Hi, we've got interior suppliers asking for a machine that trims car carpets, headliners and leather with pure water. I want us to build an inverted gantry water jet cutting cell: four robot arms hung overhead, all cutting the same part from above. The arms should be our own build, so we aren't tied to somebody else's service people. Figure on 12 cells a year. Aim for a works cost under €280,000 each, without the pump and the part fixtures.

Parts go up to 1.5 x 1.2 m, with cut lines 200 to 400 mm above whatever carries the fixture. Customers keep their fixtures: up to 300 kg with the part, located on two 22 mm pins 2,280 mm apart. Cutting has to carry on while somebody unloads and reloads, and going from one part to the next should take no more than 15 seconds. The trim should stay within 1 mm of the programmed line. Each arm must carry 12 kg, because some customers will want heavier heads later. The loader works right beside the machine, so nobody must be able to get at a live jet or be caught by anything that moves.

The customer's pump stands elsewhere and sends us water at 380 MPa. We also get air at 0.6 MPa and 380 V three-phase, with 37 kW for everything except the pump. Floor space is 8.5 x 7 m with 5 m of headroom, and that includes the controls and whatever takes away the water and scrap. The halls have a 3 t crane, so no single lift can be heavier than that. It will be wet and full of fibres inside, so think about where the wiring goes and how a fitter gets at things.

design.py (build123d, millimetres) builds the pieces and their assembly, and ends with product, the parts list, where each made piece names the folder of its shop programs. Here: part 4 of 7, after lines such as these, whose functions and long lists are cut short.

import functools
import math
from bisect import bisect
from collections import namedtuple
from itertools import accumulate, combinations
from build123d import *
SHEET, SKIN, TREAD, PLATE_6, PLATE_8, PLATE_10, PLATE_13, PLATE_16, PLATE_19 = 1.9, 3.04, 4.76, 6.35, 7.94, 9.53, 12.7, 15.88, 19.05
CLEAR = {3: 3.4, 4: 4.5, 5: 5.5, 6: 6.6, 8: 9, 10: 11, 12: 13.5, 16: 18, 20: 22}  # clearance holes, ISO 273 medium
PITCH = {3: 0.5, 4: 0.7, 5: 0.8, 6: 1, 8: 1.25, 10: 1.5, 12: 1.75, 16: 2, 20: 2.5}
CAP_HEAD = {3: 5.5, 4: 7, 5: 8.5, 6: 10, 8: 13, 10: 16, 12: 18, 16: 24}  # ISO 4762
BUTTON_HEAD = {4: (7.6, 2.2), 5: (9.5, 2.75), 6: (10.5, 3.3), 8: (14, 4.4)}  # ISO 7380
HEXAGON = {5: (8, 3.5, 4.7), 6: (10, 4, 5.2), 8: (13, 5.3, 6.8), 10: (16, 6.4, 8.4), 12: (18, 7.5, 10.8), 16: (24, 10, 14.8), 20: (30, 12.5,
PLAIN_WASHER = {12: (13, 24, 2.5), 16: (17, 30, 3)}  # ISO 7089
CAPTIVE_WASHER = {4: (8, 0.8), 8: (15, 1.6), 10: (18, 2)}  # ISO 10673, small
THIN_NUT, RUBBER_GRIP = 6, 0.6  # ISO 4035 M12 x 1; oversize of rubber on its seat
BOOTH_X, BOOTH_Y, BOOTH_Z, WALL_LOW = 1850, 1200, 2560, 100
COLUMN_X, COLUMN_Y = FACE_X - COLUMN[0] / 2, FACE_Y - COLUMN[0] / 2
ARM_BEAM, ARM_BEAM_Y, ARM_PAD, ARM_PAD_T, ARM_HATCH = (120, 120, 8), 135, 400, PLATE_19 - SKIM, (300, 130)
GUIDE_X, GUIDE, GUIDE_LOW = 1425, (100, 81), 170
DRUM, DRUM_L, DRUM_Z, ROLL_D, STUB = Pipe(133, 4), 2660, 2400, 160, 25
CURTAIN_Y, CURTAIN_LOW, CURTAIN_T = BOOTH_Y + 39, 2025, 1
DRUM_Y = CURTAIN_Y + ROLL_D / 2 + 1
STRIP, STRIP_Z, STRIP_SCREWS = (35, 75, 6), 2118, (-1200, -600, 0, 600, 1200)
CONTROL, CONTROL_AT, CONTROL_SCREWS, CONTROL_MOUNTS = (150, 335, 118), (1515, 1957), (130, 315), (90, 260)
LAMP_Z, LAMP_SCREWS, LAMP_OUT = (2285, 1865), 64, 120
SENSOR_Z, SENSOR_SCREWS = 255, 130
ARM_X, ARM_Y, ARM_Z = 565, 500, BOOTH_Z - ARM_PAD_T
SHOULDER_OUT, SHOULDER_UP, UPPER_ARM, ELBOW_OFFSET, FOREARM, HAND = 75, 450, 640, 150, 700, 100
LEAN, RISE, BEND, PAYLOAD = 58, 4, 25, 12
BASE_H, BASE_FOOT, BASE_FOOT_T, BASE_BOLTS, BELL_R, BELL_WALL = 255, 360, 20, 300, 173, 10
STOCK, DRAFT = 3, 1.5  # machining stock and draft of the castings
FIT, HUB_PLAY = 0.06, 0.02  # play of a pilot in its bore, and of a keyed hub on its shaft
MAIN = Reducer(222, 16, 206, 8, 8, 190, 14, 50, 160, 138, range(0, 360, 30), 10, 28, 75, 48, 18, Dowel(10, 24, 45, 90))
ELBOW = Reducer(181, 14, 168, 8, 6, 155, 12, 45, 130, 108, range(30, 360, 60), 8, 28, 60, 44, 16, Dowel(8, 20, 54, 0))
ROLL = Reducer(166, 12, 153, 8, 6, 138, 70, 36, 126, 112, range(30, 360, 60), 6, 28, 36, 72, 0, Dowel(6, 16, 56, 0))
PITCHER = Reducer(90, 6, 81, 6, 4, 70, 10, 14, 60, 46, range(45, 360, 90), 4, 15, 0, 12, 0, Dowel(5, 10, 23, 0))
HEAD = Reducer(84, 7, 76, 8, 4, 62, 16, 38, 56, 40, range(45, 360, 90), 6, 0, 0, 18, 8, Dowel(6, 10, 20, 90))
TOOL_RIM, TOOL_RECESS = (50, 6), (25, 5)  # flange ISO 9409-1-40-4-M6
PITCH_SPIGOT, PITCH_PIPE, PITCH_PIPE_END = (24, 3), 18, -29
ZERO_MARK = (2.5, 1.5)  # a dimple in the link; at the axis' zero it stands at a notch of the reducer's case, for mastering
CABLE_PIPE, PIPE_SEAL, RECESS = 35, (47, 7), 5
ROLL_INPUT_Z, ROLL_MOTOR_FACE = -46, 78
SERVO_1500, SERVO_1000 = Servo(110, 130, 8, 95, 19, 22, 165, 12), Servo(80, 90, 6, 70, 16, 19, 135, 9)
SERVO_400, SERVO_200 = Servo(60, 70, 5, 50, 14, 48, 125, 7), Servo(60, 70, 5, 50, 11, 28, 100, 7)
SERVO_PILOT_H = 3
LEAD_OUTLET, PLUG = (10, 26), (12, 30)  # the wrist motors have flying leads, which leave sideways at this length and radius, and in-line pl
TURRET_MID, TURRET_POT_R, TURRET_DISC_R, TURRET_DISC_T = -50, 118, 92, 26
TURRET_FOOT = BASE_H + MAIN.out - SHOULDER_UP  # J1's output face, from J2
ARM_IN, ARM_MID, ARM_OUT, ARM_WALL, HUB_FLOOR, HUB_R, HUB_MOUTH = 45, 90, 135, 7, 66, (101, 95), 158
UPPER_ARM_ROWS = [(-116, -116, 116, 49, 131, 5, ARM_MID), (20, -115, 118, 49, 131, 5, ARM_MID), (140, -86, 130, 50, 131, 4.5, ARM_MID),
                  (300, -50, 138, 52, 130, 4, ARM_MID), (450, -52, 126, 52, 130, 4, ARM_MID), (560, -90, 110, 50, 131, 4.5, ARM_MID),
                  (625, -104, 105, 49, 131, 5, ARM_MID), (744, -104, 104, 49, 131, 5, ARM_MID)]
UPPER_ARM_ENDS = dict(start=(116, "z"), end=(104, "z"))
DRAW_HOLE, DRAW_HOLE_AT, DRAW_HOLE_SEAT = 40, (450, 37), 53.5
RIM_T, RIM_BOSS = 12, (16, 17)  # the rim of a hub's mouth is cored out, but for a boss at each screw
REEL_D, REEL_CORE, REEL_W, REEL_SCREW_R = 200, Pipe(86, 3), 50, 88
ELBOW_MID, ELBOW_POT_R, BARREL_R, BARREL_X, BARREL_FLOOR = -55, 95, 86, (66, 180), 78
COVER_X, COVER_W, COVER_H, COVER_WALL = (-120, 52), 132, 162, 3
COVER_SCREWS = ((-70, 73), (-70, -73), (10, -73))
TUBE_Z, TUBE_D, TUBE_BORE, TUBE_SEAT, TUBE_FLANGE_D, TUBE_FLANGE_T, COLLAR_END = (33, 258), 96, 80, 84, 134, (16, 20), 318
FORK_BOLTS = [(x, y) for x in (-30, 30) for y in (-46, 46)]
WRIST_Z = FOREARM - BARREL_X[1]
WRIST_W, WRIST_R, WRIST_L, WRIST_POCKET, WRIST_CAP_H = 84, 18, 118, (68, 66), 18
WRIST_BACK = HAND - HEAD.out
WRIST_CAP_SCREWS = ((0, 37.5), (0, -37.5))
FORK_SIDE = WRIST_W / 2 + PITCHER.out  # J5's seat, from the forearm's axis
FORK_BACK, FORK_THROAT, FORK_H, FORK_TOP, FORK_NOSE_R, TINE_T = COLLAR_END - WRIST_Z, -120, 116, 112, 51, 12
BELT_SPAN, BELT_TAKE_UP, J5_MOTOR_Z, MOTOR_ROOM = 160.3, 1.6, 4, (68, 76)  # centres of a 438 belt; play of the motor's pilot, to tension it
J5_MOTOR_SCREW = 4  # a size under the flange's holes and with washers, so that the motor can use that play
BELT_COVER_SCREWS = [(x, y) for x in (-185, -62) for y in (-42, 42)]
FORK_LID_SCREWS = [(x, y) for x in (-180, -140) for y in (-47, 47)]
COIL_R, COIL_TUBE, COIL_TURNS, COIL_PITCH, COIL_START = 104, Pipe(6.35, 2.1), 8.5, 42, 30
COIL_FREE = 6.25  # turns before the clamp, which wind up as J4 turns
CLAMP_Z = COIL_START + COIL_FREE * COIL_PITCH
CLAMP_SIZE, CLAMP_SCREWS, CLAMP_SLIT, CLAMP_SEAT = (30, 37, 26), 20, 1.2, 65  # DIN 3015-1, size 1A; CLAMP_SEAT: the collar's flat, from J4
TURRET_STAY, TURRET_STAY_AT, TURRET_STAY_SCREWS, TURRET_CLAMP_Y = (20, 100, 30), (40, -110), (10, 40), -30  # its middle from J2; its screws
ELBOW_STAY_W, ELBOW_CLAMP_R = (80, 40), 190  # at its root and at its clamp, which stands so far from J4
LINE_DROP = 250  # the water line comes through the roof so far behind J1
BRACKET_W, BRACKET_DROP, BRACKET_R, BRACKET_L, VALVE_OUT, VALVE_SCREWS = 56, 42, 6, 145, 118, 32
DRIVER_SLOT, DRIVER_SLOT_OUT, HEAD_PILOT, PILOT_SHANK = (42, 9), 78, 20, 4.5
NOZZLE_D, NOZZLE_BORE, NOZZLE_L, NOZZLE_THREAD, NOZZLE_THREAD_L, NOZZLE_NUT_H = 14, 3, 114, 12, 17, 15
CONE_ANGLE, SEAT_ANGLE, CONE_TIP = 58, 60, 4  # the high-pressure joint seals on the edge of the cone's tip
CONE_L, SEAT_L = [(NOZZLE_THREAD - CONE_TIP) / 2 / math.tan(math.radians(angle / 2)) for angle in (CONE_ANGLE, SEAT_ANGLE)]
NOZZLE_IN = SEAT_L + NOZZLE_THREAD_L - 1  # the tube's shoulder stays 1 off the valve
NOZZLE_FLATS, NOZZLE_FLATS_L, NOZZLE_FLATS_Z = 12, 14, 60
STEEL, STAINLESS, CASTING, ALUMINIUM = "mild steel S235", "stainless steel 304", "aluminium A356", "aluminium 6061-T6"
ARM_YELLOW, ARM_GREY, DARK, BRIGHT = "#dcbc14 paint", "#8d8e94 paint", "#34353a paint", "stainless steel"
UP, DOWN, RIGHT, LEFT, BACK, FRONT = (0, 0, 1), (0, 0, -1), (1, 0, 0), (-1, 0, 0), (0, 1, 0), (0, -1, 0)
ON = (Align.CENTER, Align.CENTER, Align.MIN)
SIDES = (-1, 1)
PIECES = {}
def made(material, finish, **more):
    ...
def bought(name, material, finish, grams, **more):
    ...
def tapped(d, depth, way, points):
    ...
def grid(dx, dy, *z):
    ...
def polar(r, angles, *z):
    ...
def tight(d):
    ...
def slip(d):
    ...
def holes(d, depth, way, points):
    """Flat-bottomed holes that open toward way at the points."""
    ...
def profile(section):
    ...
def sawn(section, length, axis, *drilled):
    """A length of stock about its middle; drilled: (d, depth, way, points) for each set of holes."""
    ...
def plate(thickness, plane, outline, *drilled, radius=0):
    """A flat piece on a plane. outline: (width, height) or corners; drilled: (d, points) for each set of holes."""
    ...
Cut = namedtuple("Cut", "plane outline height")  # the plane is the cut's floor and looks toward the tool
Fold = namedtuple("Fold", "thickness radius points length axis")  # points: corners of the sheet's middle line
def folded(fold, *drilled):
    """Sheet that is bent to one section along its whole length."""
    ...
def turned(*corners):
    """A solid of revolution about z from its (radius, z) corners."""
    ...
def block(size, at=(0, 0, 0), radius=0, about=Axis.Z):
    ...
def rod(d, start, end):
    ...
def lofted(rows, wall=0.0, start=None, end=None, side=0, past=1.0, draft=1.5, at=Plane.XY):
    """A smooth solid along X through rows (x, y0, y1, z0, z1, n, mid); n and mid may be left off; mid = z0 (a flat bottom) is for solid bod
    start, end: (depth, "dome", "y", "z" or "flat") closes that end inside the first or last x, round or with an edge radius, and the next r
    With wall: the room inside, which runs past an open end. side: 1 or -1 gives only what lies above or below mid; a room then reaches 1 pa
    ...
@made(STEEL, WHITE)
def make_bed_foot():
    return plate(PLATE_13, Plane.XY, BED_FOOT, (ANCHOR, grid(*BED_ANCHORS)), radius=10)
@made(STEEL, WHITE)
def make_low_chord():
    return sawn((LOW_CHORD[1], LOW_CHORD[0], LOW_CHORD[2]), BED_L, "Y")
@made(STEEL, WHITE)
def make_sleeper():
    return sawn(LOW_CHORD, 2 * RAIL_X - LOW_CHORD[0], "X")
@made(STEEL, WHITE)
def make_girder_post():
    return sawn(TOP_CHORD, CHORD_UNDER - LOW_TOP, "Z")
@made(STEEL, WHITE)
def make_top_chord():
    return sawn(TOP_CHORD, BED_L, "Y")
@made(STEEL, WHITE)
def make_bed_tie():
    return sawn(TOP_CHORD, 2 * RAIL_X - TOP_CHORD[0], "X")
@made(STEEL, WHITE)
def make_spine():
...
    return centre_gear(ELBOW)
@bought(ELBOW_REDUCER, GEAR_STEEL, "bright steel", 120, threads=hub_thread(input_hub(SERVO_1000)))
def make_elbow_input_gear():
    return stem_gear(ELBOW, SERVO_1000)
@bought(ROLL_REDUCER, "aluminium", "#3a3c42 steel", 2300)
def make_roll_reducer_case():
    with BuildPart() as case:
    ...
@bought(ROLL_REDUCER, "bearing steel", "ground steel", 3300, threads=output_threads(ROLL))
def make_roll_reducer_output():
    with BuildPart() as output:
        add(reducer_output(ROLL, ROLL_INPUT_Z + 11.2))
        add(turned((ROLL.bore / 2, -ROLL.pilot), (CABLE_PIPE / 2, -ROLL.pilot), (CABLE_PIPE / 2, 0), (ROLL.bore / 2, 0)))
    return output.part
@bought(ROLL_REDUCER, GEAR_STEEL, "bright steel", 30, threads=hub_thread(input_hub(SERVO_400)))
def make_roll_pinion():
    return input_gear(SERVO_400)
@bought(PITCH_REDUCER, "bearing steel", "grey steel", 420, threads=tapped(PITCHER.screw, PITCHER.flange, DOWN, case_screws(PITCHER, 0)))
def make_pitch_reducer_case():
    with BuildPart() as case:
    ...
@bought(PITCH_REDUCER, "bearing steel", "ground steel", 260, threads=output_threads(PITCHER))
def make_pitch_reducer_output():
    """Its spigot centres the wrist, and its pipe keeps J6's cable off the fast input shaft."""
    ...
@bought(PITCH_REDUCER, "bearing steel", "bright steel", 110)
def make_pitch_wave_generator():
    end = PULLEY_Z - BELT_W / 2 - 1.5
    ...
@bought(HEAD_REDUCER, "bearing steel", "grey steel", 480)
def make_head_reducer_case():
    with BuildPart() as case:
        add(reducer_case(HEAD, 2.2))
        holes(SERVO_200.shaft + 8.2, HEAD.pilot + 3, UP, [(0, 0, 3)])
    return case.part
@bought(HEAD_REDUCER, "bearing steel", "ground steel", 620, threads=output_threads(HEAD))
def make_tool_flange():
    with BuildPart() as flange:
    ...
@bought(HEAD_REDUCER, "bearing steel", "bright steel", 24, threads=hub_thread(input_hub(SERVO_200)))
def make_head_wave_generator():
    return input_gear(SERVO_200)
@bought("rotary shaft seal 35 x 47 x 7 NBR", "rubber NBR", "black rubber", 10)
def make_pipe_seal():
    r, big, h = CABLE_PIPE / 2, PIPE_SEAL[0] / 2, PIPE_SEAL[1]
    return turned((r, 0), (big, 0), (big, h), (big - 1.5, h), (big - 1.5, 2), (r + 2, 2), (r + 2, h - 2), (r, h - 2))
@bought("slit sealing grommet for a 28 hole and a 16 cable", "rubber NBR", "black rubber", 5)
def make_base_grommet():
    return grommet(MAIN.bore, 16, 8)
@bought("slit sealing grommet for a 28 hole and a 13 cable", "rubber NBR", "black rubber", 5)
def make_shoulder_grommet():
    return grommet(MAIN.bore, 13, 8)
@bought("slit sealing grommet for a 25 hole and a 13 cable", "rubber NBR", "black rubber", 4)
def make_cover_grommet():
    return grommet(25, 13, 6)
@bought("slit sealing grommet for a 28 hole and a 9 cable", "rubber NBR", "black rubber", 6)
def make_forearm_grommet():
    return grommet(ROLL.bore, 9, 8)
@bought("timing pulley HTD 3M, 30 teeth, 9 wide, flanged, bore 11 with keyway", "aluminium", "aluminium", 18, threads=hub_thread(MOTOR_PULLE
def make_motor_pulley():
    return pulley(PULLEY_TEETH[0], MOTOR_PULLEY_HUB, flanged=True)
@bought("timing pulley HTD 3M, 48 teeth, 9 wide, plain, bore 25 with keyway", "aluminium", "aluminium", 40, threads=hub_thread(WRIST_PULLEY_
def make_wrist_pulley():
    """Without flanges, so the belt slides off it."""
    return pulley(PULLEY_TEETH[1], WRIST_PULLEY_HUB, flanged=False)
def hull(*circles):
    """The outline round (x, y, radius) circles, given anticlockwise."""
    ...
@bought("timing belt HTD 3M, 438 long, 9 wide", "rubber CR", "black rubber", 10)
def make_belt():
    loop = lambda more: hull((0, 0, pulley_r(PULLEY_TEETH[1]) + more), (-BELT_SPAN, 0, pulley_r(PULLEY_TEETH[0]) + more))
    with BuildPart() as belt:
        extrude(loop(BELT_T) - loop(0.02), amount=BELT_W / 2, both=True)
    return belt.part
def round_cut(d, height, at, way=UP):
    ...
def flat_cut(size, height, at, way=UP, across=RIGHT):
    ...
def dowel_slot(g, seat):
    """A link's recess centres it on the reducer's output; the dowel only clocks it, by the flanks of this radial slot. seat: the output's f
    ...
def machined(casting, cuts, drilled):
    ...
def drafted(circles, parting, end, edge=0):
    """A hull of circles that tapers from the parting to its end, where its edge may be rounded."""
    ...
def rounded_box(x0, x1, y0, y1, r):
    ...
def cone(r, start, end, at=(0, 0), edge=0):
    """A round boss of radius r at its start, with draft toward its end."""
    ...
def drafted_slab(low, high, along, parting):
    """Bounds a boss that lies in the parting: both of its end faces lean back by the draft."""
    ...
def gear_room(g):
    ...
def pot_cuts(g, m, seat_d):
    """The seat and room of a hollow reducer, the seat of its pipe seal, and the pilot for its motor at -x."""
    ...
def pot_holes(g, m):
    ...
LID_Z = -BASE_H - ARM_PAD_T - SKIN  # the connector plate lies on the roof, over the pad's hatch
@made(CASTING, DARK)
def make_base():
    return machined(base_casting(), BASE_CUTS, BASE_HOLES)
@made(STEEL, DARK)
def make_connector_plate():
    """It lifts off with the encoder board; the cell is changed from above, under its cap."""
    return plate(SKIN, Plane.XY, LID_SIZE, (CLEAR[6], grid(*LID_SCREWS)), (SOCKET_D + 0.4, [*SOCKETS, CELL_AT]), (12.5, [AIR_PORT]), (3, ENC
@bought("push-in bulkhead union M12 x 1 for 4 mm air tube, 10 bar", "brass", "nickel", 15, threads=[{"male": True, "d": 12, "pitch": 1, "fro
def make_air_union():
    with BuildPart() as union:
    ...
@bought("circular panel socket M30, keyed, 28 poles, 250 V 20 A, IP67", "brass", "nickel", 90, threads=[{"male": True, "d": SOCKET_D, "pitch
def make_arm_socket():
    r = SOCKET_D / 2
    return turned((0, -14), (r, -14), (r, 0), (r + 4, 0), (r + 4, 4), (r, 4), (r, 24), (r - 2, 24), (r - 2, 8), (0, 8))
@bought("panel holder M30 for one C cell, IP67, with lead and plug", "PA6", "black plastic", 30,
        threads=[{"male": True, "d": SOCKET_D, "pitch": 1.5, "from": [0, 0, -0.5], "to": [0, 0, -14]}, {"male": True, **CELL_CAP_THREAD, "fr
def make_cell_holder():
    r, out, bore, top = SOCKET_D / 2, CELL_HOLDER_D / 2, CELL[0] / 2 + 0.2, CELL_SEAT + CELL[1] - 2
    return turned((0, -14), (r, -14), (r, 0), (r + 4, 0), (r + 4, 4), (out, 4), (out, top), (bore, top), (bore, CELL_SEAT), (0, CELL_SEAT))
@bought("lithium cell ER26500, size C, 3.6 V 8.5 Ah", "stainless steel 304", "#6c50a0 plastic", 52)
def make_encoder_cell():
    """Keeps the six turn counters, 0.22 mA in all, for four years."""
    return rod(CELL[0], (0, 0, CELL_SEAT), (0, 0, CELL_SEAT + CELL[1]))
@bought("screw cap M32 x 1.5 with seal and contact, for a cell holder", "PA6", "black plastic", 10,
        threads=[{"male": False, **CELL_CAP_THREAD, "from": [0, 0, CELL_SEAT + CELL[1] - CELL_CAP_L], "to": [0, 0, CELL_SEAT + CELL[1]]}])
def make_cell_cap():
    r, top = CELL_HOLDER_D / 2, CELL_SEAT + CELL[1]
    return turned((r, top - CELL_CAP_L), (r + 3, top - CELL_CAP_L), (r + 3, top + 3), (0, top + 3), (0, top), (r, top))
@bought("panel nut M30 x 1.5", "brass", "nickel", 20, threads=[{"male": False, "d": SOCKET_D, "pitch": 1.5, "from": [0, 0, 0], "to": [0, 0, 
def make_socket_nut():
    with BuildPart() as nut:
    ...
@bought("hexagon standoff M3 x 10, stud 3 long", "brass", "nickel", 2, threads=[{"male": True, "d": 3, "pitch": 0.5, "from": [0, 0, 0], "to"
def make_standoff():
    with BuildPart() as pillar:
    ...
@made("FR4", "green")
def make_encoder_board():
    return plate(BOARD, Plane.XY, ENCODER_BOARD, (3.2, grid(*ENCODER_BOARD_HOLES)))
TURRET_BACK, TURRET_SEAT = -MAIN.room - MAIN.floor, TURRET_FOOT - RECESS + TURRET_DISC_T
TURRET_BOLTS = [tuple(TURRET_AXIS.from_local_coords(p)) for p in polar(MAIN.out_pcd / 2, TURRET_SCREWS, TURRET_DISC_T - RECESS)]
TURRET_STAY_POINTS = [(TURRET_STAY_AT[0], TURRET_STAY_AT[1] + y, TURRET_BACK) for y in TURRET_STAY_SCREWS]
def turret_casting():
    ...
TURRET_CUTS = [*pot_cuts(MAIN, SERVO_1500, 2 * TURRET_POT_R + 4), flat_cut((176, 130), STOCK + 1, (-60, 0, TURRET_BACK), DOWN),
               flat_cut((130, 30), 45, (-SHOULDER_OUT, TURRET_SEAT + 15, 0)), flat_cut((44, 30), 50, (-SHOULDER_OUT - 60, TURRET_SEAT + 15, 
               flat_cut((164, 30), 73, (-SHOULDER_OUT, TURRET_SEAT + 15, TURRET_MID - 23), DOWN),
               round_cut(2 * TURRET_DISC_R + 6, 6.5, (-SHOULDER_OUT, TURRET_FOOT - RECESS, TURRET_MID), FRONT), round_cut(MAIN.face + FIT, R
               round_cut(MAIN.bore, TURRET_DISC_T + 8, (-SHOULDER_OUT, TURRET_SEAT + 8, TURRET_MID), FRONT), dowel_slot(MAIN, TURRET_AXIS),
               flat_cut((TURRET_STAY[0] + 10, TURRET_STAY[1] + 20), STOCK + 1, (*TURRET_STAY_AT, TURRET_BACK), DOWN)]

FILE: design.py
TURRET_HOLES = [*pot_holes(MAIN, SERVO_1500), (CLEAR[10], TURRET_DISC_T - RECESS, FRONT, [(x, TURRET_FOOT, z) for x, _, z in TURRET_BOLTS]),
                (*ZERO_MARK, DOWN, [(-SHOULDER_OUT, TURRET_FOOT + 2, TURRET_MID - TURRET_DISC_R)]), (6, 11, DOWN, TURRET_STAY_POINTS)]


@made(CASTING, ARM_YELLOW)
def make_turret():
    return machined(turret_casting(), TURRET_CUTS, TURRET_HOLES)


# Upper arm: a bowed hollow beam between two hubs
HUBS = ((0, MAIN, HUB_R[0]), (UPPER_ARM, ELBOW, HUB_R[1]))
REEL_SCREWS = polar(REEL_SCREW_R, (60, 180, 300))


@functools.cache
def upper_arm_skin():
    with BuildPart() as arm:
        add(lofted(UPPER_ARM_ROWS, **UPPER_ARM_ENDS))
        for x, _, r in HUBS:
            add(cone(r + 1, ARM_MID, ARM_IN - STOCK, (x, 0)))
            add(cone(r + 1, ARM_MID, ARM_OUT + STOCK, (x, 0)))
    return arm.part


@functools.cache
def upper_arm_room():
    with BuildPart() as room:
        add(lofted(UPPER_ARM_ROWS, ARM_WALL, **UPPER_ARM_ENDS))
        for x, g, r in HUBS:
            add(cone(r - 7, ARM_IN, HUB_FLOOR + STOCK, (x, 0)), mode=Mode.SUBTRACT)
            add(cone(r + 3, ARM_OUT, ARM_OUT - RIM_T, (x, 0)), mode=Mode.SUBTRACT)
            for u, v in REEL_SCREWS:
                add(cone(RIM_BOSS[0] / 2, ARM_OUT, ARM_OUT - RIM_BOSS[1], (x + u, v)), mode=Mode.SUBTRACT)
            add(rod(HUB_MOUTH - 2 * STOCK, (x, 0, ARM_MID), (x, 0, ARM_OUT + STOCK)))
    return room.part


def upper_arm_casting():
    return upper_arm_skin() - upper_arm_room()


UPPER_ARM_CUTS = [cut for x, g, r in HUBS for cut in (
    round_cut(2 * r + 6, STOCK + 1, (x, 0, ARM_OUT)), round_cut(HUB_MOUTH, ARM_OUT - HUB_FLOOR, (x, 0, HUB_FLOOR)),
    round_cut(2 * r + 6, STOCK + 1, (x, 0, ARM_IN), DOWN), round_cut(g.face + FIT, RECESS, (x, 0, ARM_IN + RECESS), DOWN), round_cut(g.bore + 4, 25, (x, 0, HUB_FLOOR + STOCK + 1), DOWN),
    dowel_slot(g, Plane((x, 0, ARM_IN + RECESS), x_dir=RIGHT)))]
UPPER_ARM_CUTS += [round_cut(DRAW_HOLE + 10, 6, (*DRAW_HOLE_AT, DRAW_HOLE_SEAT), DOWN), round_cut(DRAW_HOLE, 14, (*DRAW_HOLE_AT, DRAW_HOLE_SEAT + 10), DOWN)]
UPPER_ARM_HOLES = [row for x, g, r in HUBS for row in (
    (CLEAR[g.out_screw], HUB_FLOOR - ARM_IN - RECESS, DOWN, [(x + u, v, ARM_IN + RECESS) for u, v in output_screws(g)]), (5, 12, UP, [(x + u, v, ARM_OUT) for u, v in REEL_SCREWS]),
    (*ZERO_MARK, DOWN, [(x + g.body / 2 + 2.5, 0, ARM_IN)]))]


@made(CASTING, ARM_YELLOW)
def make_upper_arm():
    return machined(upper_arm_casting(), UPPER_ARM_CUTS, UPPER_ARM_HOLES)


@bought("push-in blanking plug for a 40 hole", "rubber EPDM", "black rubber", 10)
def make_arm_plug():
    """Shuts the hole through which the loom is drawn along the upper arm."""
    return grommet(DRAW_HOLE, 0, 5)


@made("aluminium 5052-H32", "white paint")
def make_hub_lid():
    with BuildPart() as lid:
        with BuildSketch():
            Circle(HUB_R[1])
            with Locations(*REEL_SCREWS):
                Circle(CLEAR[5] / 2, mode=Mode.SUBTRACT)
        extrude(amount=SKIN)
    return lid.part


@made("aluminium 6063-T6", "white paint")
def make_reel_core():
    return sawn(REEL_CORE, REEL_W, "Z")


@made("aluminium 5052-H32", "white paint")
def make_reel_face():
    with BuildPart() as face:
        with BuildSketch():
            Circle(REEL_D / 2)
            Circle(REEL_CORE.d / 2 - REEL_CORE.wall, mode=Mode.SUBTRACT)
            with Locations(*REEL_SCREWS):  # for the driver
                Circle(5.5, mode=Mode.SUBTRACT)
        extrude(amount=SKIN)
    return face.part


# Elbow: J3's pot, and across it the barrel for J4
ELBOW_BACK = -ELBOW.room - ELBOW.floor
ROLL_AXIS = Plane((BARREL_X[1], ELBOW_OFFSET, ELBOW_MID), x_dir=UP, z_dir=RIGHT)
ROLL_MOTOR_AT = Plane((-ROLL_MOTOR_FACE, ROLL.offset, ROLL_INPUT_Z), x_dir=BACK, z_dir=RIGHT)
ROLL_PAD = (BARREL_X[1] + ROLL_INPUT_Z, ELBOW_OFFSET - ROLL.offset)
ROLL_PAD_Z = ELBOW_MID - ROLL_MOTOR_FACE


def about_roll_axis(*corners, edge=0):
    """Revolved about J4 from (radius, x) corners; edge rounds the rear."""
    with BuildPart() as barrel:
        add(turned(*corners))
        if edge:
            fillet(barrel.edges().filter_by(GeomType.CIRCLE).sort_by(Axis.Z)[0], edge)
    return Pos(-BARREL_X[1], 0, 0) * ROLL_AXIS.location * barrel.part


def elbow_skin():
    back, front = BARREL_X
    web = [(0, 0, ELBOW_POT_R + 2), (96, 80, 22), (76, 124, 14), (-104, 62, 22), (-104, -62, 22)]
    with BuildPart() as elbow:
        add(drafted(web, ELBOW_MID, ELBOW_BACK - STOCK, 2))
        add(drafted(web, ELBOW_MID, ELBOW_MID + 15, 8))
        add(cone(ELBOW_POT_R, ELBOW_MID, STOCK))
        add(about_roll_axis((0, back - 2), (BARREL_R - 6, back - 2), (BARREL_R, front + 6), (0, front + 6)) & drafted_slab(back - 1, front + 5, RIGHT, ELBOW_MID))
        add(drafted(rounded_box(ROLL_PAD[0] - 37, ROLL_PAD[0] + 37, ROLL_PAD[1] - 37, ROLL_PAD[1] + 37, 12), ELBOW_MID, ROLL_PAD_Z - STOCK))
    return elbow.part


def barrel_room():
    r, end = ROLL.body / 2 - STOCK, BARREL_X[1] + 70
    return about_roll_axis((0, BARREL_FLOOR), (r, BARREL_FLOOR), (r, end), (0, end), edge=8)


def elbow_casting():
    return elbow_skin() - gear_room(ELBOW) - barrel_room()


ELBOW_CUTS = [*pot_cuts(ELBOW, SERVO_1000, 2 * ELBOW_POT_R + 2), flat_cut((186, 200), STOCK + 1, (-37, 0, ELBOW_BACK), DOWN),
              flat_cut((78, 78), 12, (*ROLL_PAD, ROLL_PAD_Z), DOWN), round_cut(SERVO_400.pilot, SERVO_PILOT_H + 0.5, (*ROLL_PAD, ROLL_PAD_Z + SERVO_PILOT_H + 0.5), DOWN),
              round_cut(SERVO_400.shaft + 10, 34, (*ROLL_PAD, ROLL_PAD_Z + 34), DOWN),
              round_cut(2 * BARREL_R + 24, STOCK + 4, tuple(ROLL_AXIS.origin), RIGHT), round_cut(ROLL.body, ROLL.room, tuple(ROLL_AXIS.offset(-ROLL.room).origin), RIGHT),
              round_cut(ROLL.bore, 22, (BARREL_X[0] - 5, ELBOW_OFFSET, ELBOW_MID), RIGHT)]
ELBOW_HOLES = [*pot_holes(ELBOW, SERVO_1000), (4, 11, DOWN, [(x, y, ELBOW_BACK) for x, y in COVER_SCREWS]),
               (6, 15, RIGHT, [tuple(ROLL_AXIS.from_local_coords(p)) for p in case_screws(ROLL, 0)]),
               (5, 13, DOWN, [(ROLL_PAD[0] + x, ROLL_PAD[1] + y, ROLL_PAD_Z) for x, y in servo_screws(SERVO_400)])]


@made(CASTING, ARM_YELLOW)
def make_elbow():
    return machined(elbow_casting(), ELBOW_CUTS, ELBOW_HOLES)


COVER_OUTLET = (0, 90)  # x and z of the hole for the forearm's cables


@made("ASA", "#dcb014 paint")
def make_elbow_cover():
    """A domed hood over J3's motor; z = 0 is its rim."""
    (back, front), half = COVER_X, COVER_W / 2

    def hood(less, low):
        rings = [(low, 0, 0), (COVER_H * 0.3, 0, 0), (COVER_H * 0.6, 0, 0), (COVER_H * 0.84, 3, 22), (COVER_H * 0.95, 9, 50), (COVER_H - less, 22, 78)]
        outlines = [Plane.XY.offset(z) * hull(*rounded_box(back + less + gone, front - less - gone - sweep, less + gone - half, half - less - gone, 34 - less - gone / 2)) for z, gone, sweep in rings]
        return Solid.make_loft([outline.face().outer_wire() for outline in outlines])

    with BuildPart() as cover:
        add(hood(0, 0))
        for x, y in COVER_SCREWS:
            with Locations((x, math.copysign(4, y) - y, 0)):
                Box(16, 20, 5, align=ON)
        add(hood(COVER_WALL, -1), mode=Mode.SUBTRACT)
        holes(CLEAR[4], 5, UP, [(x, -y, 5) for x, y in COVER_SCREWS])
        holes(25, 30, FRONT, [(COVER_OUTLET[0], -half - 5, COVER_OUTLET[1])])
    return cover.part


# Forearm: a flanged tube, a collar and the fork
def tube_outline():
    (start, end), flange, (rear, front) = TUBE_Z, TUBE_FLANGE_D / 2, TUBE_FLANGE_T
    seat, r, bore = ROLL.out, ROLL.face / 2 + FIT / 2, TUBE_BORE / 2
    return [(bore, seat), (r, seat), (r, start), (flange, start), (flange, start + rear), (TUBE_D / 2, start + rear), (TUBE_D / 2, end - front), (flange, end - front), (flange, end),
            (TUBE_SEAT / 2, end), (TUBE_SEAT / 2, end - 6), (bore, end - 6)]


# The rear flange's screws and their driver go in through holes in the front one, which the collar then covers
TUBE_SEAT_T = TUBE_Z[0] + TUBE_FLANGE_T[0] - ROLL.out
TUBE_HOLES = [(CLEAR[6], TUBE_SEAT_T, DOWN, output_screws(ROLL, ROLL.out)),
              (CAP_HEAD[6] + 1, TUBE_FLANGE_T[1], UP, output_screws(ROLL, TUBE_Z[1])), (8, TUBE_FLANGE_T[1], UP, [(x, y, TUBE_Z[1]) for x, y in FORK_BOLTS]),
              (*ZERO_MARK, LEFT, [(-TUBE_FLANGE_D / 2, 0, ROLL.out + 5)])]
TUBE_CUTS = [dowel_slot(ROLL, Plane.XY.offset(ROLL.out))]


@made(ALUMINIUM, ARM_GREY)
def make_forearm_tube():
    return machined(turned(*tube_outline()), TUBE_CUTS, TUBE_HOLES)


def collar_outline():
    start, r, spigot = TUBE_Z[1], TUBE_FLANGE_D / 2, TUBE_SEAT / 2 - FIT / 2
    return [(38, start - 4), (spigot - 0.5, start - 4), (spigot, start - 3.5), (spigot, start), (r, start), (r, COLLAR_END - 3), (r - 3, COLLAR_END), (25 - FIT / 2, COLLAR_END),
            (25 - FIT / 2, COLLAR_END + 2), (24.5, COLLAR_END + 2.5), (18, COLLAR_END + 2.5), (18, COLLAR_END - 8), (38, COLLAR_END - 8)]


COLLAR_HOLES = [(CLEAR[8], COLLAR_END - TUBE_Z[1], DOWN, [(x, y, TUBE_Z[1]) for x, y in FORK_BOLTS]), (6, 17, BACK, [(0, CLAMP_SEAT, CLAMP_Z + s * CLAMP_SCREWS / 2) for s in SIDES])]
COLLAR_CUTS = [flat_cut((60, CLAMP_SIZE[1] + 1), 3, (0, CLAMP_SEAT, CLAMP_Z), BACK)]


@made(ALUMINIUM, ARM_YELLOW)
def make_forearm_collar():
    return machined(turned(*collar_outline()), COLLAR_CUTS, COLLAR_HOLES)


def tine_outline(less=0):
    back, half = FORK_BACK, FORK_H / 2
    return [(0, 0, FORK_NOSE_R - less), (FORK_THROAT - 12, half - 14, 14 - less), (back + 10, half - 10, 10 - less), (back + 10, 10 - half, 10 - less), (FORK_THROAT - 12, 14 - half, 14 - less)]


def fork_skin():
    parting, half = -TINE_T - STOCK, FORK_H / 2
    tine = [(x - 6 * (x < FORK_BACK + 20), y, r) for x, y, r in tine_outline()]
    with BuildPart() as fork:
        add(drafted(tine, parting, STOCK))
        add(drafted(rounded_box(FORK_BACK - 5.5, FORK_THROAT + 5, 0.5 - half, half - 0.5, 13), parting, FORK_TOP + STOCK))
    return fork.part


def fork_room():
    w, h = MOTOR_ROOM
    return drafted(rounded_box(-BELT_SPAN - w / 2 + 2, -BELT_SPAN + w / 2 - 2, 2 - h / 2, h / 2 - 2, 9), FORK_TOP + STOCK, J5_MOTOR_Z + STOCK)


def fork_casting():
    return fork_skin() - fork_room()


FORK_CUTS = [flat_cut((120, 130), STOCK + 1, (-BELT_SPAN, 0, FORK_TOP)), flat_cut(MOTOR_ROOM, FORK_TOP - J5_MOTOR_Z, (-BELT_SPAN, 0, J5_MOTOR_Z)),
             flat_cut((30, 140), FORK_TOP - 10, (FORK_THROAT + 15, 0, 14)), round_cut(PLUG[0] + 10, TINE_T + J5_MOTOR_Z + 1, (-BELT_SPAN, 26.5, J5_MOTOR_Z + 1), DOWN),
             flat_cut((150, 130), STOCK + 1, (-10, 0, 0)), round_cut(PITCHER.body, TINE_T + 1, (0, 0, 1), DOWN),
             round_cut(SERVO_200.pilot + BELT_TAKE_UP, TINE_T + J5_MOTOR_Z + 1, (-BELT_SPAN, 0, J5_MOTOR_Z + 1), DOWN), flat_cut((290, 140), STOCK + 1, (-80, 0, -TINE_T), DOWN),
             flat_cut((150, 140), 8, (FORK_BACK, 0, FORK_SIDE - 6), LEFT, UP), round_cut(50, 3, (FORK_BACK + 3, 0, FORK_SIDE), LEFT), round_cut(44, 14, (FORK_BACK + 12, 0, FORK_SIDE), LEFT)]
FORK_HOLES = [(CLEAR[4], TINE_T, DOWN, case_screws(PITCHER, -TINE_T)), (7.5, 5, DOWN, case_screws(PITCHER, -TINE_T)),
              (J5_MOTOR_SCREW, TINE_T + J5_MOTOR_Z, DOWN, [(x - BELT_SPAN, y, -TINE_T) for x, y in servo_screws(SERVO_200)]),
              (4, 8, DOWN, [(x, y, -TINE_T) for x, y in BELT_COVER_SCREWS]), (4, 11, UP, [(x, y, FORK_TOP) for x, y in FORK_LID_SCREWS]),
              (CLEAR[8], FORK_THROAT - FORK_BACK, LEFT, [(FORK_BACK, y, FORK_SIDE + x) for x, y in FORK_BOLTS])]


@made(CASTING, DARK)
def make_fork():
    return machined(fork_casting(), FORK_CUTS, FORK_HOLES)


@made("aluminium 5052-H32", DARK)
def make_fork_lid():
    return plate(SHEET, Plane.XY, (80, 106), (CLEAR[4], [(x + BELT_SPAN, y) for x, y in FORK_LID_SCREWS]), radius=10)


BELT_COVER_H, BELT_DOME_H = 19, 36


@made("ASA", ARM_GREY)
def make_belt_cover():
    """z = 0 is its rim; the dome over J5 gives the cable room to turn in."""
    with BuildPart() as cover:
        extrude(hull(*tine_outline(1)), amount=BELT_COVER_H, dir=UP)
        chamfer(cover.edges().group_by(Axis.Z)[-1], 6)
        loft([Plane.XY.offset(BELT_COVER_H) * hull((0, 0, 42), (-30, 0, 36)), Plane.XY.offset(BELT_DOME_H) * hull((0, 0, 22), (-30, 0, 16))], ruled=True)
        extrude(hull((0, 0, 33), (-BELT_SPAN, 14, 28), (-BELT_SPAN, -14, 28)), amount=BELT_COVER_H - 2.5, dir=UP, mode=Mode.SUBTRACT)
        loft([Plane.XY.offset(BELT_COVER_H - 2.5) * hull((0, 0, 32), (-30, 0, 32.5)), Plane.XY.offset(BELT_DOME_H - 2.5) * hull((0, 0, 18), (-30, 0, 13))], ruled=True, mode=Mode.SUBTRACT)
        with Locations(*[(x, y, BELT_COVER_H) for x, y in BELT_COVER_SCREWS]):
            CounterBoreHole(CLEAR[4] / 2, 4, 6)
    return cover.part


# Wrist: milled from the solid round J6's motor
WRIST_POCKET_X = (WRIST_POCKET[0] - WRIST_POCKET[1]) / 2
WRIST_FLOOR = -HEAD.room - HEAD.floor
WRIST_BOLTS = [(y, x - WRIST_BACK) for x, y in output_screws(PITCHER)]


def wrist_outline():
    return hull(*rounded_box(-WRIST_W / 2, WRIST_W / 2, -WRIST_W / 2, WRIST_W / 2, WRIST_R))


def wrist_block():
    with BuildPart() as body:
        extrude(wrist_outline(), amount=WRIST_L, dir=DOWN)
    return body.part


WRIST_CUTS = [round_cut(HEAD.body, HEAD.room, (0, 0, -HEAD.room)), round_cut(SERVO_200.pilot, HEAD.floor + 1, (0, 0, WRIST_FLOOR - 1)),
              flat_cut((WRIST_POCKET[0] + 2, WRIST_POCKET[1]), WRIST_L + WRIST_FLOOR, (WRIST_POCKET_X + 1, 0, WRIST_FLOOR), DOWN)]
WRIST_HOLES = [(4, 11, UP, case_screws(HEAD, 0)), (5, -WRIST_FLOOR, UP, servo_screws(SERVO_200, 0)), (4, 11, DOWN, [(x, y, -WRIST_L) for x, y in WRIST_CAP_SCREWS]),
               (CLEAR[4], 5, RIGHT, [(WRIST_W / 2, y, z) for y, z in WRIST_BOLTS]), (slip(PITCH_SPIGOT[0]), 5, RIGHT, [(WRIST_W / 2, 0, -WRIST_BACK)]),
               (tight(PITCHER.dowel.d), 5, RIGHT, [(WRIST_W / 2, 0, PITCHER.dowel.r - WRIST_BACK)]), (*ZERO_MARK, RIGHT, [(WRIST_W / 2, 0, PITCHER.pcd / 2 - WRIST_BACK)]),
               (10, 9, LEFT, [(-WRIST_W / 2, y, z) for y, z in WRIST_BOLTS])]


@made(ALUMINIUM, DARK)
def make_wrist():
    return machined(wrist_block(), WRIST_CUTS, WRIST_HOLES)


@made("ASA", DARK)
def make_wrist_cap():
    with BuildPart() as cap:
        extrude(wrist_outline(), amount=WRIST_CAP_H, dir=UP)
        chamfer(cap.edges().group_by(Axis.Z)[-1], 6)
        add(block((WRIST_POCKET[0] + 4, WRIST_POCKET[1] - 6, 2 * (WRIST_CAP_H - 5)), radius=12), mode=Mode.SUBTRACT)
        with BuildSketch(Plane.XY.offset(8)):  # open seats for the screws' heads
            with Locations(*[(x, y + math.copysign(5, y)) for x, y in WRIST_CAP_SCREWS]):
                SlotCenterToCenter(10, 8, rotation=90)
        extrude(amount=WRIST_CAP_H, mode=Mode.SUBTRACT)
        holes(CLEAR[4], 8, UP, [(x, y, 8) for x, y in WRIST_CAP_SCREWS])
    return cap.part


# ---- Water side of the arm
@made("stainless steel 316", "polished stainless steel")
def make_coil():
    with BuildPart() as coil:
        with BuildLine():
            path = Helix(COIL_PITCH, COIL_PITCH * COIL_TURNS, COIL_R)
        with BuildSketch(Plane(path @ 0, z_dir=path % 0)):
            add(profile(COIL_TUBE))
        sweep(is_frenet=True)
    return coil.part


CLAMP_MID = COIL_R - 0.5  # the tube sags by 1 over the clamp's length
SPACER_H = CLAMP_MID - CLAMP_SIZE[2] / 2 - CLAMP_SEAT
CLAMP_POINTS = [(0, s * CLAMP_SCREWS / 2) for s in SIDES]


@made(ALUMINIUM, "aluminium")
def make_clamp_spacer():
    return sawn(CLAMP_SIZE[:2], SPACER_H, "Z", (CLEAR[6], SPACER_H, UP, [(x, y, SPACER_H / 2) for x, y in CLAMP_POINTS]))


def clamp_half(side):
    """z = 0 is the middle of the slit, and the tube runs along x."""
    reach, (length, width, height) = 0.06, CLAMP_SIZE
    path = Pos(0, 0, -CLAMP_MID) * Rot(90, 0, 0) * Rot(0, 0, 90 - 180 * reach) * Pos(0, 0, -COIL_PITCH * reach / 2) * Edge.make_helix(COIL_PITCH, COIL_PITCH * reach, COIL_R)
    with BuildPart() as half:
        add(block((length, width, (height - CLAMP_SLIT) / 2), (0, 0, side * (height + CLAMP_SLIT) / 4), 4))
        with BuildSketch(Plane(path @ 0, z_dir=path % 0)):
            Circle(COIL_TUBE.d / 2 + 0.01)
        sweep(path=path, is_frenet=True, mode=Mode.SUBTRACT)
        holes(CLEAR[6], height, UP, [(x, y, height / 2) for x, y in CLAMP_POINTS])
    return half.part


@bought("tube clamp DIN 3015-1, size 1A, for 6.35 tube, lower half", "aluminium", "aluminium", 32)
def make_coil_clamp():
    """Two M6 screws draw the halves onto the tube, over a length that takes the coil's 10 N m."""
    return clamp_half(-1)


@bought("tube clamp DIN 3015-1, size 1A, for 6.35 tube, upper half", "aluminium", "aluminium", 32)
def make_coil_clamp_cap():
    return clamp_half(1)


@bought("tube clamp DIN 3015-1, size 1A, for 6.35 tube, pair of halves", "aluminium", "aluminium", 64)
def make_line_clamp():
    """One each on roof, turret and elbow, so that every coil of the water line winds with its own axis only."""
    length, _, height = CLAMP_SIZE
    with BuildPart() as clamp:
        add(block(CLAMP_SIZE, radius=4))
        holes(COIL_TUBE.d, length, RIGHT, [(length / 2, 0, 0)])
        holes(CLEAR[6], height, UP, [(x, y, height / 2) for x, y in CLAMP_POINTS])
    return clamp.part


@made(ALUMINIUM, "aluminium")
def make_turret_stay():
    """Holds the line between the coils of J1 and J2, where the upper arm never passes"""
    w, length, h = TURRET_STAY
    return sawn((h, w), length, "Y", (CLEAR[6], h, DOWN, [(0, y, -h / 2) for y in TURRET_STAY_SCREWS]), (6, w, RIGHT, [(w / 2, TURRET_CLAMP_Y + y, 0) for _, y in CLAMP_POINTS]))


ELBOW_STAY_POINTS = [case_screws(ROLL)[k] for k in (0, -1)]


@made(ALUMINIUM, "aluminium")
def make_elbow_stay():
    """Holds the line between the coils of J3 and J4. It lies on the flange of J4's reducer, under two of its screws."""
    (root, tip), end = [w / 2 for w in ELBOW_STAY_W], ELBOW_CLAMP_R + ELBOW_STAY_W[1] / 2
    half = [(ROLL.face / 2, root), (ROLL.od / 2, root), (end - 2 * tip, tip), (end, tip)]
    with BuildPart() as stay:
        with BuildSketch():
            Polygon(*[(x, -y) for x, y in half], *half[::-1], align=None)
            Circle((ROLL.pcd - CAP_HEAD[ROLL.screw] - 1) / 2, mode=Mode.SUBTRACT)
        extrude(amount=PLATE_10)
        holes(CLEAR[6], PLATE_10, UP, [(x, y, PLATE_10) for x, y in ELBOW_STAY_POINTS])
        holes(6, PLATE_10, UP, [(ELBOW_CLAMP_R + x, 0, PLATE_10) for _, x in CLAMP_POINTS])
    return stay.part


BRACKET_TILT = math.radians(BEND - RISE)
SHELF_ROOT = Vector(BRACKET_DROP, TREAD / 2)
SHELF_WAY = Vector(-math.sin(BRACKET_TILT), math.cos(BRACKET_TILT))
BRACKET = Fold(TREAD, BRACKET_R, [(-BRACKET_W / 2, TREAD / 2), tuple(SHELF_ROOT)[:2], tuple(SHELF_ROOT + SHELF_WAY * BRACKET_L)[:2]], BRACKET_W, "X")
VALVE_MID = SHELF_ROOT + SHELF_WAY * VALVE_OUT
VALVE_AT = Plane((0, VALVE_MID.X, VALVE_MID.Y), x_dir=RIGHT, z_dir=(0, -SHELF_WAY.Y, SHELF_WAY.X)).offset(TREAD / 2)


DRIVER_SLOTS = [VALVE_AT.from_local_coords((x, VALVE_AT.y_dir.dot(Vector(0, *tuple(SHELF_WAY)[:2])) * (DRIVER_SLOT_OUT - VALVE_OUT), 0)) for x, y in output_screws(HEAD) if y > 0]
HEAD_DOWEL_AT = (0, -HEAD.dowel.r)


@made(STAINLESS, BRIGHT)
def make_head_bracket():
    """A pilot and a dowel set it on the flange. Two slots in its shelf let the driver reach the screws under it."""
    top = tuple(VALVE_AT.z_dir)
    with BuildPart() as bracket:
        add(folded(BRACKET, (CLEAR[6], TREAD, UP, output_screws(HEAD, TREAD)), (tight(HEAD_PILOT), TREAD, UP, [(0, 0, TREAD)]), (tight(HEAD.dowel.d), TREAD, UP, [(*HEAD_DOWEL_AT, TREAD)]),
                   (NOZZLE_D + 1, TREAD, top, [tuple(VALVE_AT.origin)]), (CLEAR[5], TREAD, top, [tuple(VALVE_AT.from_local_coords((s * VALVE_SCREWS / 2, 0, 0))) for s in SIDES])))
        with BuildSketch(*[Plane(p, x_dir=VALVE_AT.y_dir, z_dir=top) for p in DRIVER_SLOTS]):
            SlotOverall(*DRIVER_SLOT)
        extrude(amount=-TREAD, mode=Mode.SUBTRACT)
    return bracket.part


def pilot_outline():
    """z = 0 is the flange's face; the shank is 0.06 tight in the bracket."""
    collar, shank, low, high = TOOL_RECESS[0] / 2 - HUB_PLAY, (tight(HEAD_PILOT) + FIT) / 2, 1 - TOOL_RECESS[1], PILOT_SHANK
    return [(0, low), (collar - 0.5, low), (collar, low + 0.5), (collar, 0), (shank, 0), (shank, high - 0.5), (shank - 0.5, high), (0, high)]


@made(STAINLESS, BRIGHT)
def make_head_pilot():
    return turned(*pilot_outline())


VALVE_POINTS = [(s * VALVE_SCREWS / 2, 0, 0) for s in SIDES]
VALVE = "air-operated on/off valve 420 MPa, normally shut, air 0.6 MPa"


@bought(VALVE, "stainless steel 316", BRIGHT, 650, threads=tapped(5, 12, DOWN, VALVE_POINTS) + tapped(NOZZLE_THREAD, NOZZLE_THREAD_L + 1, DOWN, [(0, 0, 0)]))
def make_jet_valve():
    with BuildPart() as valve:
        add(block((44, 30, 70), (0, 0, 35), 5))
        add(rod(16, (-22, 0, 42), (-34, 0, 42)))  # gland nut of the inlet
        holes(5, 12, DOWN, VALVE_POINTS)
        holes(NOZZLE_THREAD, NOZZLE_THREAD_L + 1, DOWN, [(0, 0, 0)])
        add(turned((0, NOZZLE_IN - SEAT_L), (NOZZLE_THREAD / 2, NOZZLE_IN - SEAT_L), (0, NOZZLE_IN + SEAT_L * CONE_TIP / (NOZZLE_THREAD - CONE_TIP))), mode=Mode.SUBTRACT)
        holes(1.5, 15, FRONT, [(0, -15, NOZZLE_IN - SEAT_L + 1.5)])  # weep hole
        holes(NOZZLE_BORE, 45, DOWN, [(0, 0, 0)])
        holes(NOZZLE_BORE, 34, LEFT, [(-34, 0, 42)])
    return valve.part


@bought(VALVE, "aluminium", "#2a2b30 paint", 300)
def make_valve_actuator():
    return turned((0, 70), (14, 70), (24, 82), (24, 128), (18, 134), (6, 134), (6, 146), (0, 146))


def nozzle_end(coned):
    """Tip, thread, relief and shoulder, by their distance from that end. The cone seals in the valve, the flat end on the orifice."""
    t, shoulder = NOZZLE_THREAD / 2, NOZZLE_THREAD_L + CONE_L * coned
    tip = [(CONE_TIP / 2, 0), (t, CONE_L)] if coned else [(t - 1.2, 0), (t, 1.2)]
    return [*tip, (t, shoulder - 3), (t - 1.3, shoulder - 3), (t - 1.3, shoulder), (NOZZLE_D / 2, shoulder)]


NOZZLE_THREADS = [{"male": True, "d": NOZZLE_THREAD, "pitch": 1.75, "from": [0, 0, start], "to": [0, 0, start + way * (NOZZLE_THREAD_L - 3)]} for start, way in ((0, 1), (NOZZLE_L - CONE_L, -1))]


NOZZLE_CUTS = [Cut(Plane((0, s * NOZZLE_FLATS / 2, NOZZLE_FLATS_Z), x_dir=UP, z_dir=(0, s, 0)), RectangleRounded(NOZZLE_FLATS_L, 2 * NOZZLE_D, 4).face(), 2) for s in SIDES]  # for a spanner


def nozzle_blank():
    return turned((NOZZLE_BORE / 2, 0), *nozzle_end(False), *[(r, NOZZLE_L - z) for r, z in nozzle_end(True)[::-1]], (NOZZLE_BORE / 2, NOZZLE_L))


@made("stainless steel 316", BRIGHT, threads=NOZZLE_THREADS)
def make_nozzle_tube():
    return machined(nozzle_blank(), NOZZLE_CUTS, [])


NOZZLE_SET = "pure water nozzle nut M12 with sapphire orifice 0.17 mm in a steel mount, 420 MPa"


@bought(NOZZLE_SET, "stainless steel 316", BRIGHT, 35, threads=tapped(NOZZLE_THREAD, NOZZLE_NUT_H + 0.5, UP, [(0, 0, NOZZLE_NUT_H)]))
def make_nozzle_nut():
    """The orifice's mount stands 0.5 above its floor, and takes the whole force of the thread."""
    with BuildPart() as nut:
        with BuildSketch():
            RegularPolygon(8.5, 6, major_radius=False)
        extrude(amount=NOZZLE_NUT_H)
        add(turned((0, 0), (8.5, 0), (8.5, -5), (4, -12), (0, -12)))
        holes(NOZZLE_THREAD, NOZZLE_NUT_H + 0.5, UP, [(0, 0, NOZZLE_NUT_H)])
        holes(7, 4, UP, [(0, 0, 0)])
        Hole(1)
    return nut.part


@bought(NOZZLE_SET, "stainless steel 316", BRIGHT, 1)
def make_orifice():
    return turned((0.085, 0), (3.5, 0), (3.5, -4), (0.9, -4), (0.085, -1))

# ---- Screws and nuts. On the arms and the tables they are class 10.9, and go in with thread locker
def standard(name, code, build):
    make = functools.cache(build)
    make.piece = name
    PIECES[name] = {"bought": code}
    return make


def shank(d, length):
    return turned((0, 0), (d / 2, 0), (d / 2, 0.6 - length), (d / 2 - 0.6, -length), (0, -length))


def hexagon(flats, height):
    with BuildPart() as prism:
        with BuildSketch():
            RegularPolygon(flats / 2, 6, major_radius=False)
        extrude(amount=height)
    return prism.part


def socket_screw(d, length):
    with BuildPart() as screw:
        add(shank(d, length))
        Cylinder(CAP_HEAD[d] / 2, d, align=ON)
        add(Pos(0, 0, 0.45 * d) * hexagon(round(0.8 * d, 1), d), mode=Mode.SUBTRACT)
    return screw.part


@functools.cache
def cap_screw(d, length):
    return standard(f"Cap screw M{d}x{length}", f"ISO4762 M{d}x{length}", lambda: socket_screw(d, length))


@functools.cache
def washer_screw(d, length):
    """For flanges of cast aluminium; z = 0 is the washer's underside."""
    across, thickness = CAPTIVE_WASHER[d]
    reach = length - thickness
    make = functools.cache(lambda: Pos(0, 0, thickness) * socket_screw(d, length) + rod(across, (0, 0, 0), (0, 0, thickness)))
    make.piece = f"Washer screw M{d}x{length}"
    PIECES[make.piece] = {"bought": f"socket head screw M{d} x {length}, 10.9, with captive washer, ISO 10644", "material": "alloy steel 42CrMo4", "finish": "blackened steel",
                          "grams": round(d * d * (length + 2.2 * d) / 170), "threads": [{"male": True, "d": d, "pitch": PITCH[d], "from": [0, 0, 0], "to": [0, 0, -reach]}]}
    return make


@functools.cache
def dowel(d, length):
    r, lead = d / 2, d / 10
    return standard(f"Dowel {d}x{length}", f"ISO2338 {d}x{length}", lambda: turned((0, 0), (r - lead, 0), (r, lead), (r, length - lead), (r - lead, length), (0, length)))


@functools.cache
def button_screw(d, length):
    def build():
        across, high = BUTTON_HEAD[d]
        with BuildPart() as screw:
            add(shank(d, length))
            add(turned((0, 0), (across / 2, 0), (across / 2, 0.2 * high), (0.38 * across, 0.7 * high), (0.2 * across, high), (0, high)))
            add(Pos(0, 0, 0.4 * high) * hexagon(round(0.6 * d, 1), d), mode=Mode.SUBTRACT)
        return screw.part
    return standard(f"Button screw M{d}x{length}", f"ISO7380 M{d}x{length}", build)


@functools.cache
def hex_bolt(d, length):
    return standard(f"Hex bolt M{d}x{length}", f"ISO4017 M{d}x{length}", lambda: shank(d, length) + hexagon(*HEXAGON[d][:2]))


@functools.cache
def nut(d):
    return standard(f"Nut M{d}", f"ISO4032 M{d}", lambda: hexagon(HEXAGON[d][0], HEXAGON[d][2]) - rod(d, (0, 0, 0), (0, 0, 2 * d)))


@functools.cache
def thin_nut():
    return standard("Thin nut M12x1", "ISO4035 M12x1", lambda: hexagon(HEXAGON[12][0], THIN_NUT) - rod(12, (0, 0, 0), (0, 0, THIN_NUT)))


@functools.cache
def washer(d):
    bore, outside, thickness = PLAIN_WASHER[d]
    return standard(f"Washer M{d}", f"ISO7089 M{d}", lambda: turned((bore / 2, 0), (outside / 2, 0), (outside / 2, thickness), (bore / 2, thickness)))


@functools.cache
def set_screw(d, length):
    return standard(f"Set screw M{d}x{length}", f"ISO4026 M{d}x{length}", lambda: shank(d, length) - Pos(0, 0, -length / 2) * hexagon(d / 2, length))


# ---- Putting it together. Each line of the assembly is one step, in the order in which the cell is built
BODIES, JOINS, ORDER, MOUNTED, COPIES = {"cell": []}, [], [], [], {}
HERE, HALF_TURN, FLIP_X, FLIP_Y = Location(), Rot(0, 0, 180), Rot(180, 0, 0), Rot(0, 180, 0)


def at(point, way=UP, across=None):
    return Location(Plane(point, x_dir=across, z_dir=way))


def each(points, way=UP, on=HERE):
    return [on * at(tuple(Vector(p)), way) for p in points]


def heading(place, way):
    return [round(v, 6) + 0.0 for v in (place * Pos(way)).position - place.position]


def point(place, p=(0, 0, 0)):
    return [round(v, 4) + 0.0 for v in (place * Pos(p)).position]


class Kit:
    """A sub-assembly and the places of its copies. With a path it is built aside, and comes in along that path. paired: each copy of the outer kit takes one of the places."""

    def __init__(self, name, places=(HERE,), into=None, path=None, body=None, welded=False, names=None, paired=False):
        self.name, self.into, self.path, self.welded, self.lists, self.held = name, into, path, welded, None, []
        self.body = body or (into.body if into else None)
        self.copies = [(k, outer * place) for k, outer in enumerate([p for _, p in into.copies] if into else [HERE]) for place in (places[k:k + 1] if paired else places)]
        self.names = names or [into.names[k] if into else "" for k, _ in self.copies]

    def steps(self, n):
        if self.lists is None:
            self.lists = []
            for m, (k, place) in enumerate(self.copies):
                outer = self.into.steps(k) if self.into else ORDER
                self.lists.append([] if self.path else outer)
                if self.path:
                    group = f"{self.name} {m + 1}"
                    outer += [{"group": group, "steps": self.lists[m]}, {"put": [f"@{group}"], "path": [heading(place, move) for move in self.path]}]
        return self.lists[n]


def touching(a, b):
    """Whether two pieces lie against each other along a seam."""
    (box_a, shape_a), (box_b, shape_b) = a, b
    shared = [min(p, q) - max(u, v) for p, q, u, v in zip(box_a.max, box_b.max, box_a.min, box_b.min)]
    return min(shared) > -0.5 and max(shared) > 3 and shape_a.distance_to(shape_b) < 0.5


def fit(kit, make, *places, way=None, travel=None, body=None, to=None, only=None, anchored=False, too=False, singly=False, path=None, wound=False, along=None):
    """Copies of a piece in every copy of the kit, or only in one. way: where it comes from (else along its own z).
    to: {piece: join} for what it is joined to; in a welded kit, without it, all that it touches. too: in one step with the piece before; singly: a step for each copy.
    path: its whole way in, from its place outward. along: the piece that it is slid along."""
    shape, places, placed, labels, begun = make(), places or [HERE], [], {}, []
    size = shape.bounding_box().size
    for n, (_, outer) in enumerate(kit.copies):
        for m, place in enumerate(places if only in (None, n) else []):
            label = labels[m, n] = f"{make.piece}-{len(COPIES.setdefault(make.piece, [])) + 1}"
            COPIES[make.piece].append(label)
            placed.append(outer * place * shape)
            part_of = body or kit.body
            BODIES.setdefault(f"{kit.names[n]} {part_of}" if part_of and part_of != "cell" else "cell", []).append(label)
            MOUNTED.extend([label] if anchored else [])
            steps, source = kit.steps(n), heading(outer, way) if way else heading(outer * place, UP)
            how = {"in_place": "wound"} if wound else {"path": [heading(outer, move) for move in path]} if path else {"from": source}
            how = {"along": COPIES[along.piece][n]} if along else how
            shared = [step for step in steps if all(step.get(k) == v for k, v in how.items()) and (too or not singly and any(step is mine for mine in begun))]
            if not shared:
                depth = sum(abs(Vector(source).dot(Vector(heading(outer * place, axis)))) * s for axis, s in zip((RIGHT, BACK, UP), size))
                shared = [{"put": [], **how, **({"travel": travel or round(min(depth, 300)) + 5} if "from" in how else {})}]
                steps += shared
                begun += shared
            shared[-1]["put"].append(label)
    welded = kit.welded and to is None
    for m, place in enumerate(places):
        new, mine = ((place * shape).bounding_box(), place * shape), {n: label for (k, n), label in labels.items() if k == m}
        for other, was_welded, old, theirs in kit.held:
            kind = "weld" if welded and was_welded else (to or {}).get(other)
            if kind and touching(new, old):
                JOINS.extend([theirs[n], mine[n], kind] for n in mine if n in theirs)
        kit.held.append((make, welded or "weld" in (to or {}).values(), new, mine))
    return placed


def lock(kit, hub, place=HERE, **more):
    """The set screw of a keyed hub."""
    return fit(kit, set_screw(hub.d, hub.length), place * at((0, -hub.shaft / 2 - hub.length, hub.z), FRONT), travel=round(hub.r) + 3, **more)


def welds(*makes):
    return dict.fromkeys(makes, "weld")


ENDS = (HERE, HALF_TURN)
CORNERS = [Pos(sx * COLUMN_X, sy * COLUMN_Y, 0) * Rot(0, 0, turn) for sx, sy, turn in ((1, 1, 0), (-1, 1, 90), (-1, -1, 180), (1, -1, 270))]
GUSSETS = [Rot(0, 0, turn) * Pos(-HALF, 0, 0) for turn in (0, 90)]

# The arm's joints, all in the coordinates of its base
ARM_PLACES = [Pos(sx * ARM_X, sy * ARM_Y, ARM_Z) * Rot(0, 0, 90 + sx * 90) * FLIP_X for sy in SIDES for sx in SIDES]
ARM_NAMES, END_NAMES = ["front left", "front right", "rear left", "rear right"], ["front", "rear"]
J1 = Pos(0, 0, BASE_H)
J2 = at((SHOULDER_OUT, TURRET_MID, SHOULDER_UP), FRONT, RIGHT)
UPPER = J2 * Rot(0, 0, 90 + LEAN)
J3_OUT = UPPER * Pos(UPPER_ARM, 0, MAIN.out - ELBOW.out)
J3 = J3_OUT * Rot(0, 0, -90 - LEAN - RISE)
J4 = J3 * ROLL_AXIS.location
J5 = J4 * at((FORK_SIDE, 0, WRIST_Z), LEFT, UP)
J5_OUT = J5 * Rot(0, 0, -BEND)
J6 = J5_OUT * at((WRIST_BACK, 0, FORK_SIDE), RIGHT, DOWN)
TOOL = J6 * Pos(0, 0, HEAD.out) * HALF_TURN
JET = TOOL * VALVE_AT.location
NOZZLE_END = JET * Pos(0, 0, NOZZLE_IN - NOZZLE_L)
M1, M2 = [joint * Pos(-MAIN.offset, 0, -MAIN.room - MAIN.floor) for joint in (J1, J2)]
M3 = J3 * Pos(-ELBOW.offset, 0, ELBOW_BACK)
M4 = J4 * ROLL_MOTOR_AT.location * HALF_TURN
M5 = J5 * Pos(-BELT_SPAN, 0, J5_MOTOR_Z) * FLIP_Y
M6 = J6 * Pos(0, 0, WRIST_FLOOR) * Rot(0, 0, -90)
REELS = [UPPER * Pos(x, 0, ARM_OUT) for x, *_ in HUBS]
COIL_AT = J4 * Pos(0, 0, COIL_START) * Rot(0, 0, 90 - 360 * COIL_FREE)
CLAMP = J4 * at((0, CLAMP_MID, CLAMP_Z), BACK, RIGHT)
ON_TURRET = J2 * Pos(*TURRET_STAY_AT, TURRET_BACK - TURRET_STAY[2] / 2)
TURRET_CLAMP = ON_TURRET * at(((TURRET_STAY[0] + CLAMP_SIZE[2]) / 2, TURRET_CLAMP_Y, 0), RIGHT, UP)
ELBOW_CLAMP = J4 * at((ELBOW_CLAMP_R, 0, ROLL.flange - CLAMP_SIZE[2] / 2), DOWN, FRONT)
ROOF_CLAMP_Y, ROOF_CLAMP_Z = ARM_Y - ARM_BEAM_Y, BOOTH_Z + ARM_BEAM[1] + CLAMP_SIZE[2] / 2
ROOF_CLAMPS = [at(p, UP, BACK) for p in grid(2 * (ARM_X + LINE_DROP), 2 * ROOF_CLAMP_Y, ROOF_CLAMP_Z)]
CLAMP_HEADS = [Pos(x, y, CLAMP_SIZE[2] / 2) for x, y in CLAMP_POINTS]
LID = J1 * Pos(0, 0, LID_Z - SKIN)
PIPE_ENDS = [joint * at((0, 0, -MAIN.room - MAIN.floor), DOWN) for joint in (J1, J2)]
MOTOR_PLUGS = J5 * at((-BELT_SPAN, -MOTOR_ROOM[1] / 2, FORK_TOP - PLUG[0]), BACK, RIGHT), J5 * at((-95, 30, -TINE_T), DOWN, RIGHT)  # J5's under the lid, J6's under the belt cover
ELBOW_COVER, BELT_COVER, WRIST_CAP = J3 * Pos(0, 0, ELBOW_BACK) * FLIP_X, J5 * Pos(0, 0, -TINE_T) * FLIP_X, J6 * Pos(0, 0, -WRIST_L) * FLIP_X

FRONT_WALL = at((0, -BOOTH_Y, 0), FRONT, RIGHT)  # its x and y are the booth's x and z
CONTROL_BOX = FRONT_WALL * Pos(*CONTROL_AT)
CONTROL_FACE = CONTROL_BOX * Pos(0, 0, CONTROL[2] + SHEET)
TOWER_AT, BEACON_AT = [FRONT_WALL * Pos(-COLUMN_X, z) for z in LAMP_Z]
SENSORS = [FRONT_WALL * Pos(s * COLUMN_X, SENSOR_Z) for s in SIDES]
DRUM_AXIS = Pos(0, -DRUM_Y, DRUM_Z)
IDLE_END, DRIVE_END = [DRUM_AXIS * at((0, 0, 0), (s, 0, 0), (0, s, 0)) for s in SIDES]
DRUM_BEARINGS = [end * Pos(0, 0, GUIDE_X - PLATE_8) * FLIP_Y * Rot(0, 0, 90) for end in (IDLE_END, DRIVE_END)]
OPERATOR_AT = DRIVE_END * Pos(0, 0, GUIDE_X)
CURTAIN_AT = Pos(0, -CURTAIN_Y, CURTAIN_LOW + 20)
DOOR_TAG_AT = at((DOOR_TAG_X, (CURTAIN_T + STRIP[0]) / 2 - CURTAIN_Y, STRIP_Z + STRIP[1] / 2), UP, BACK)
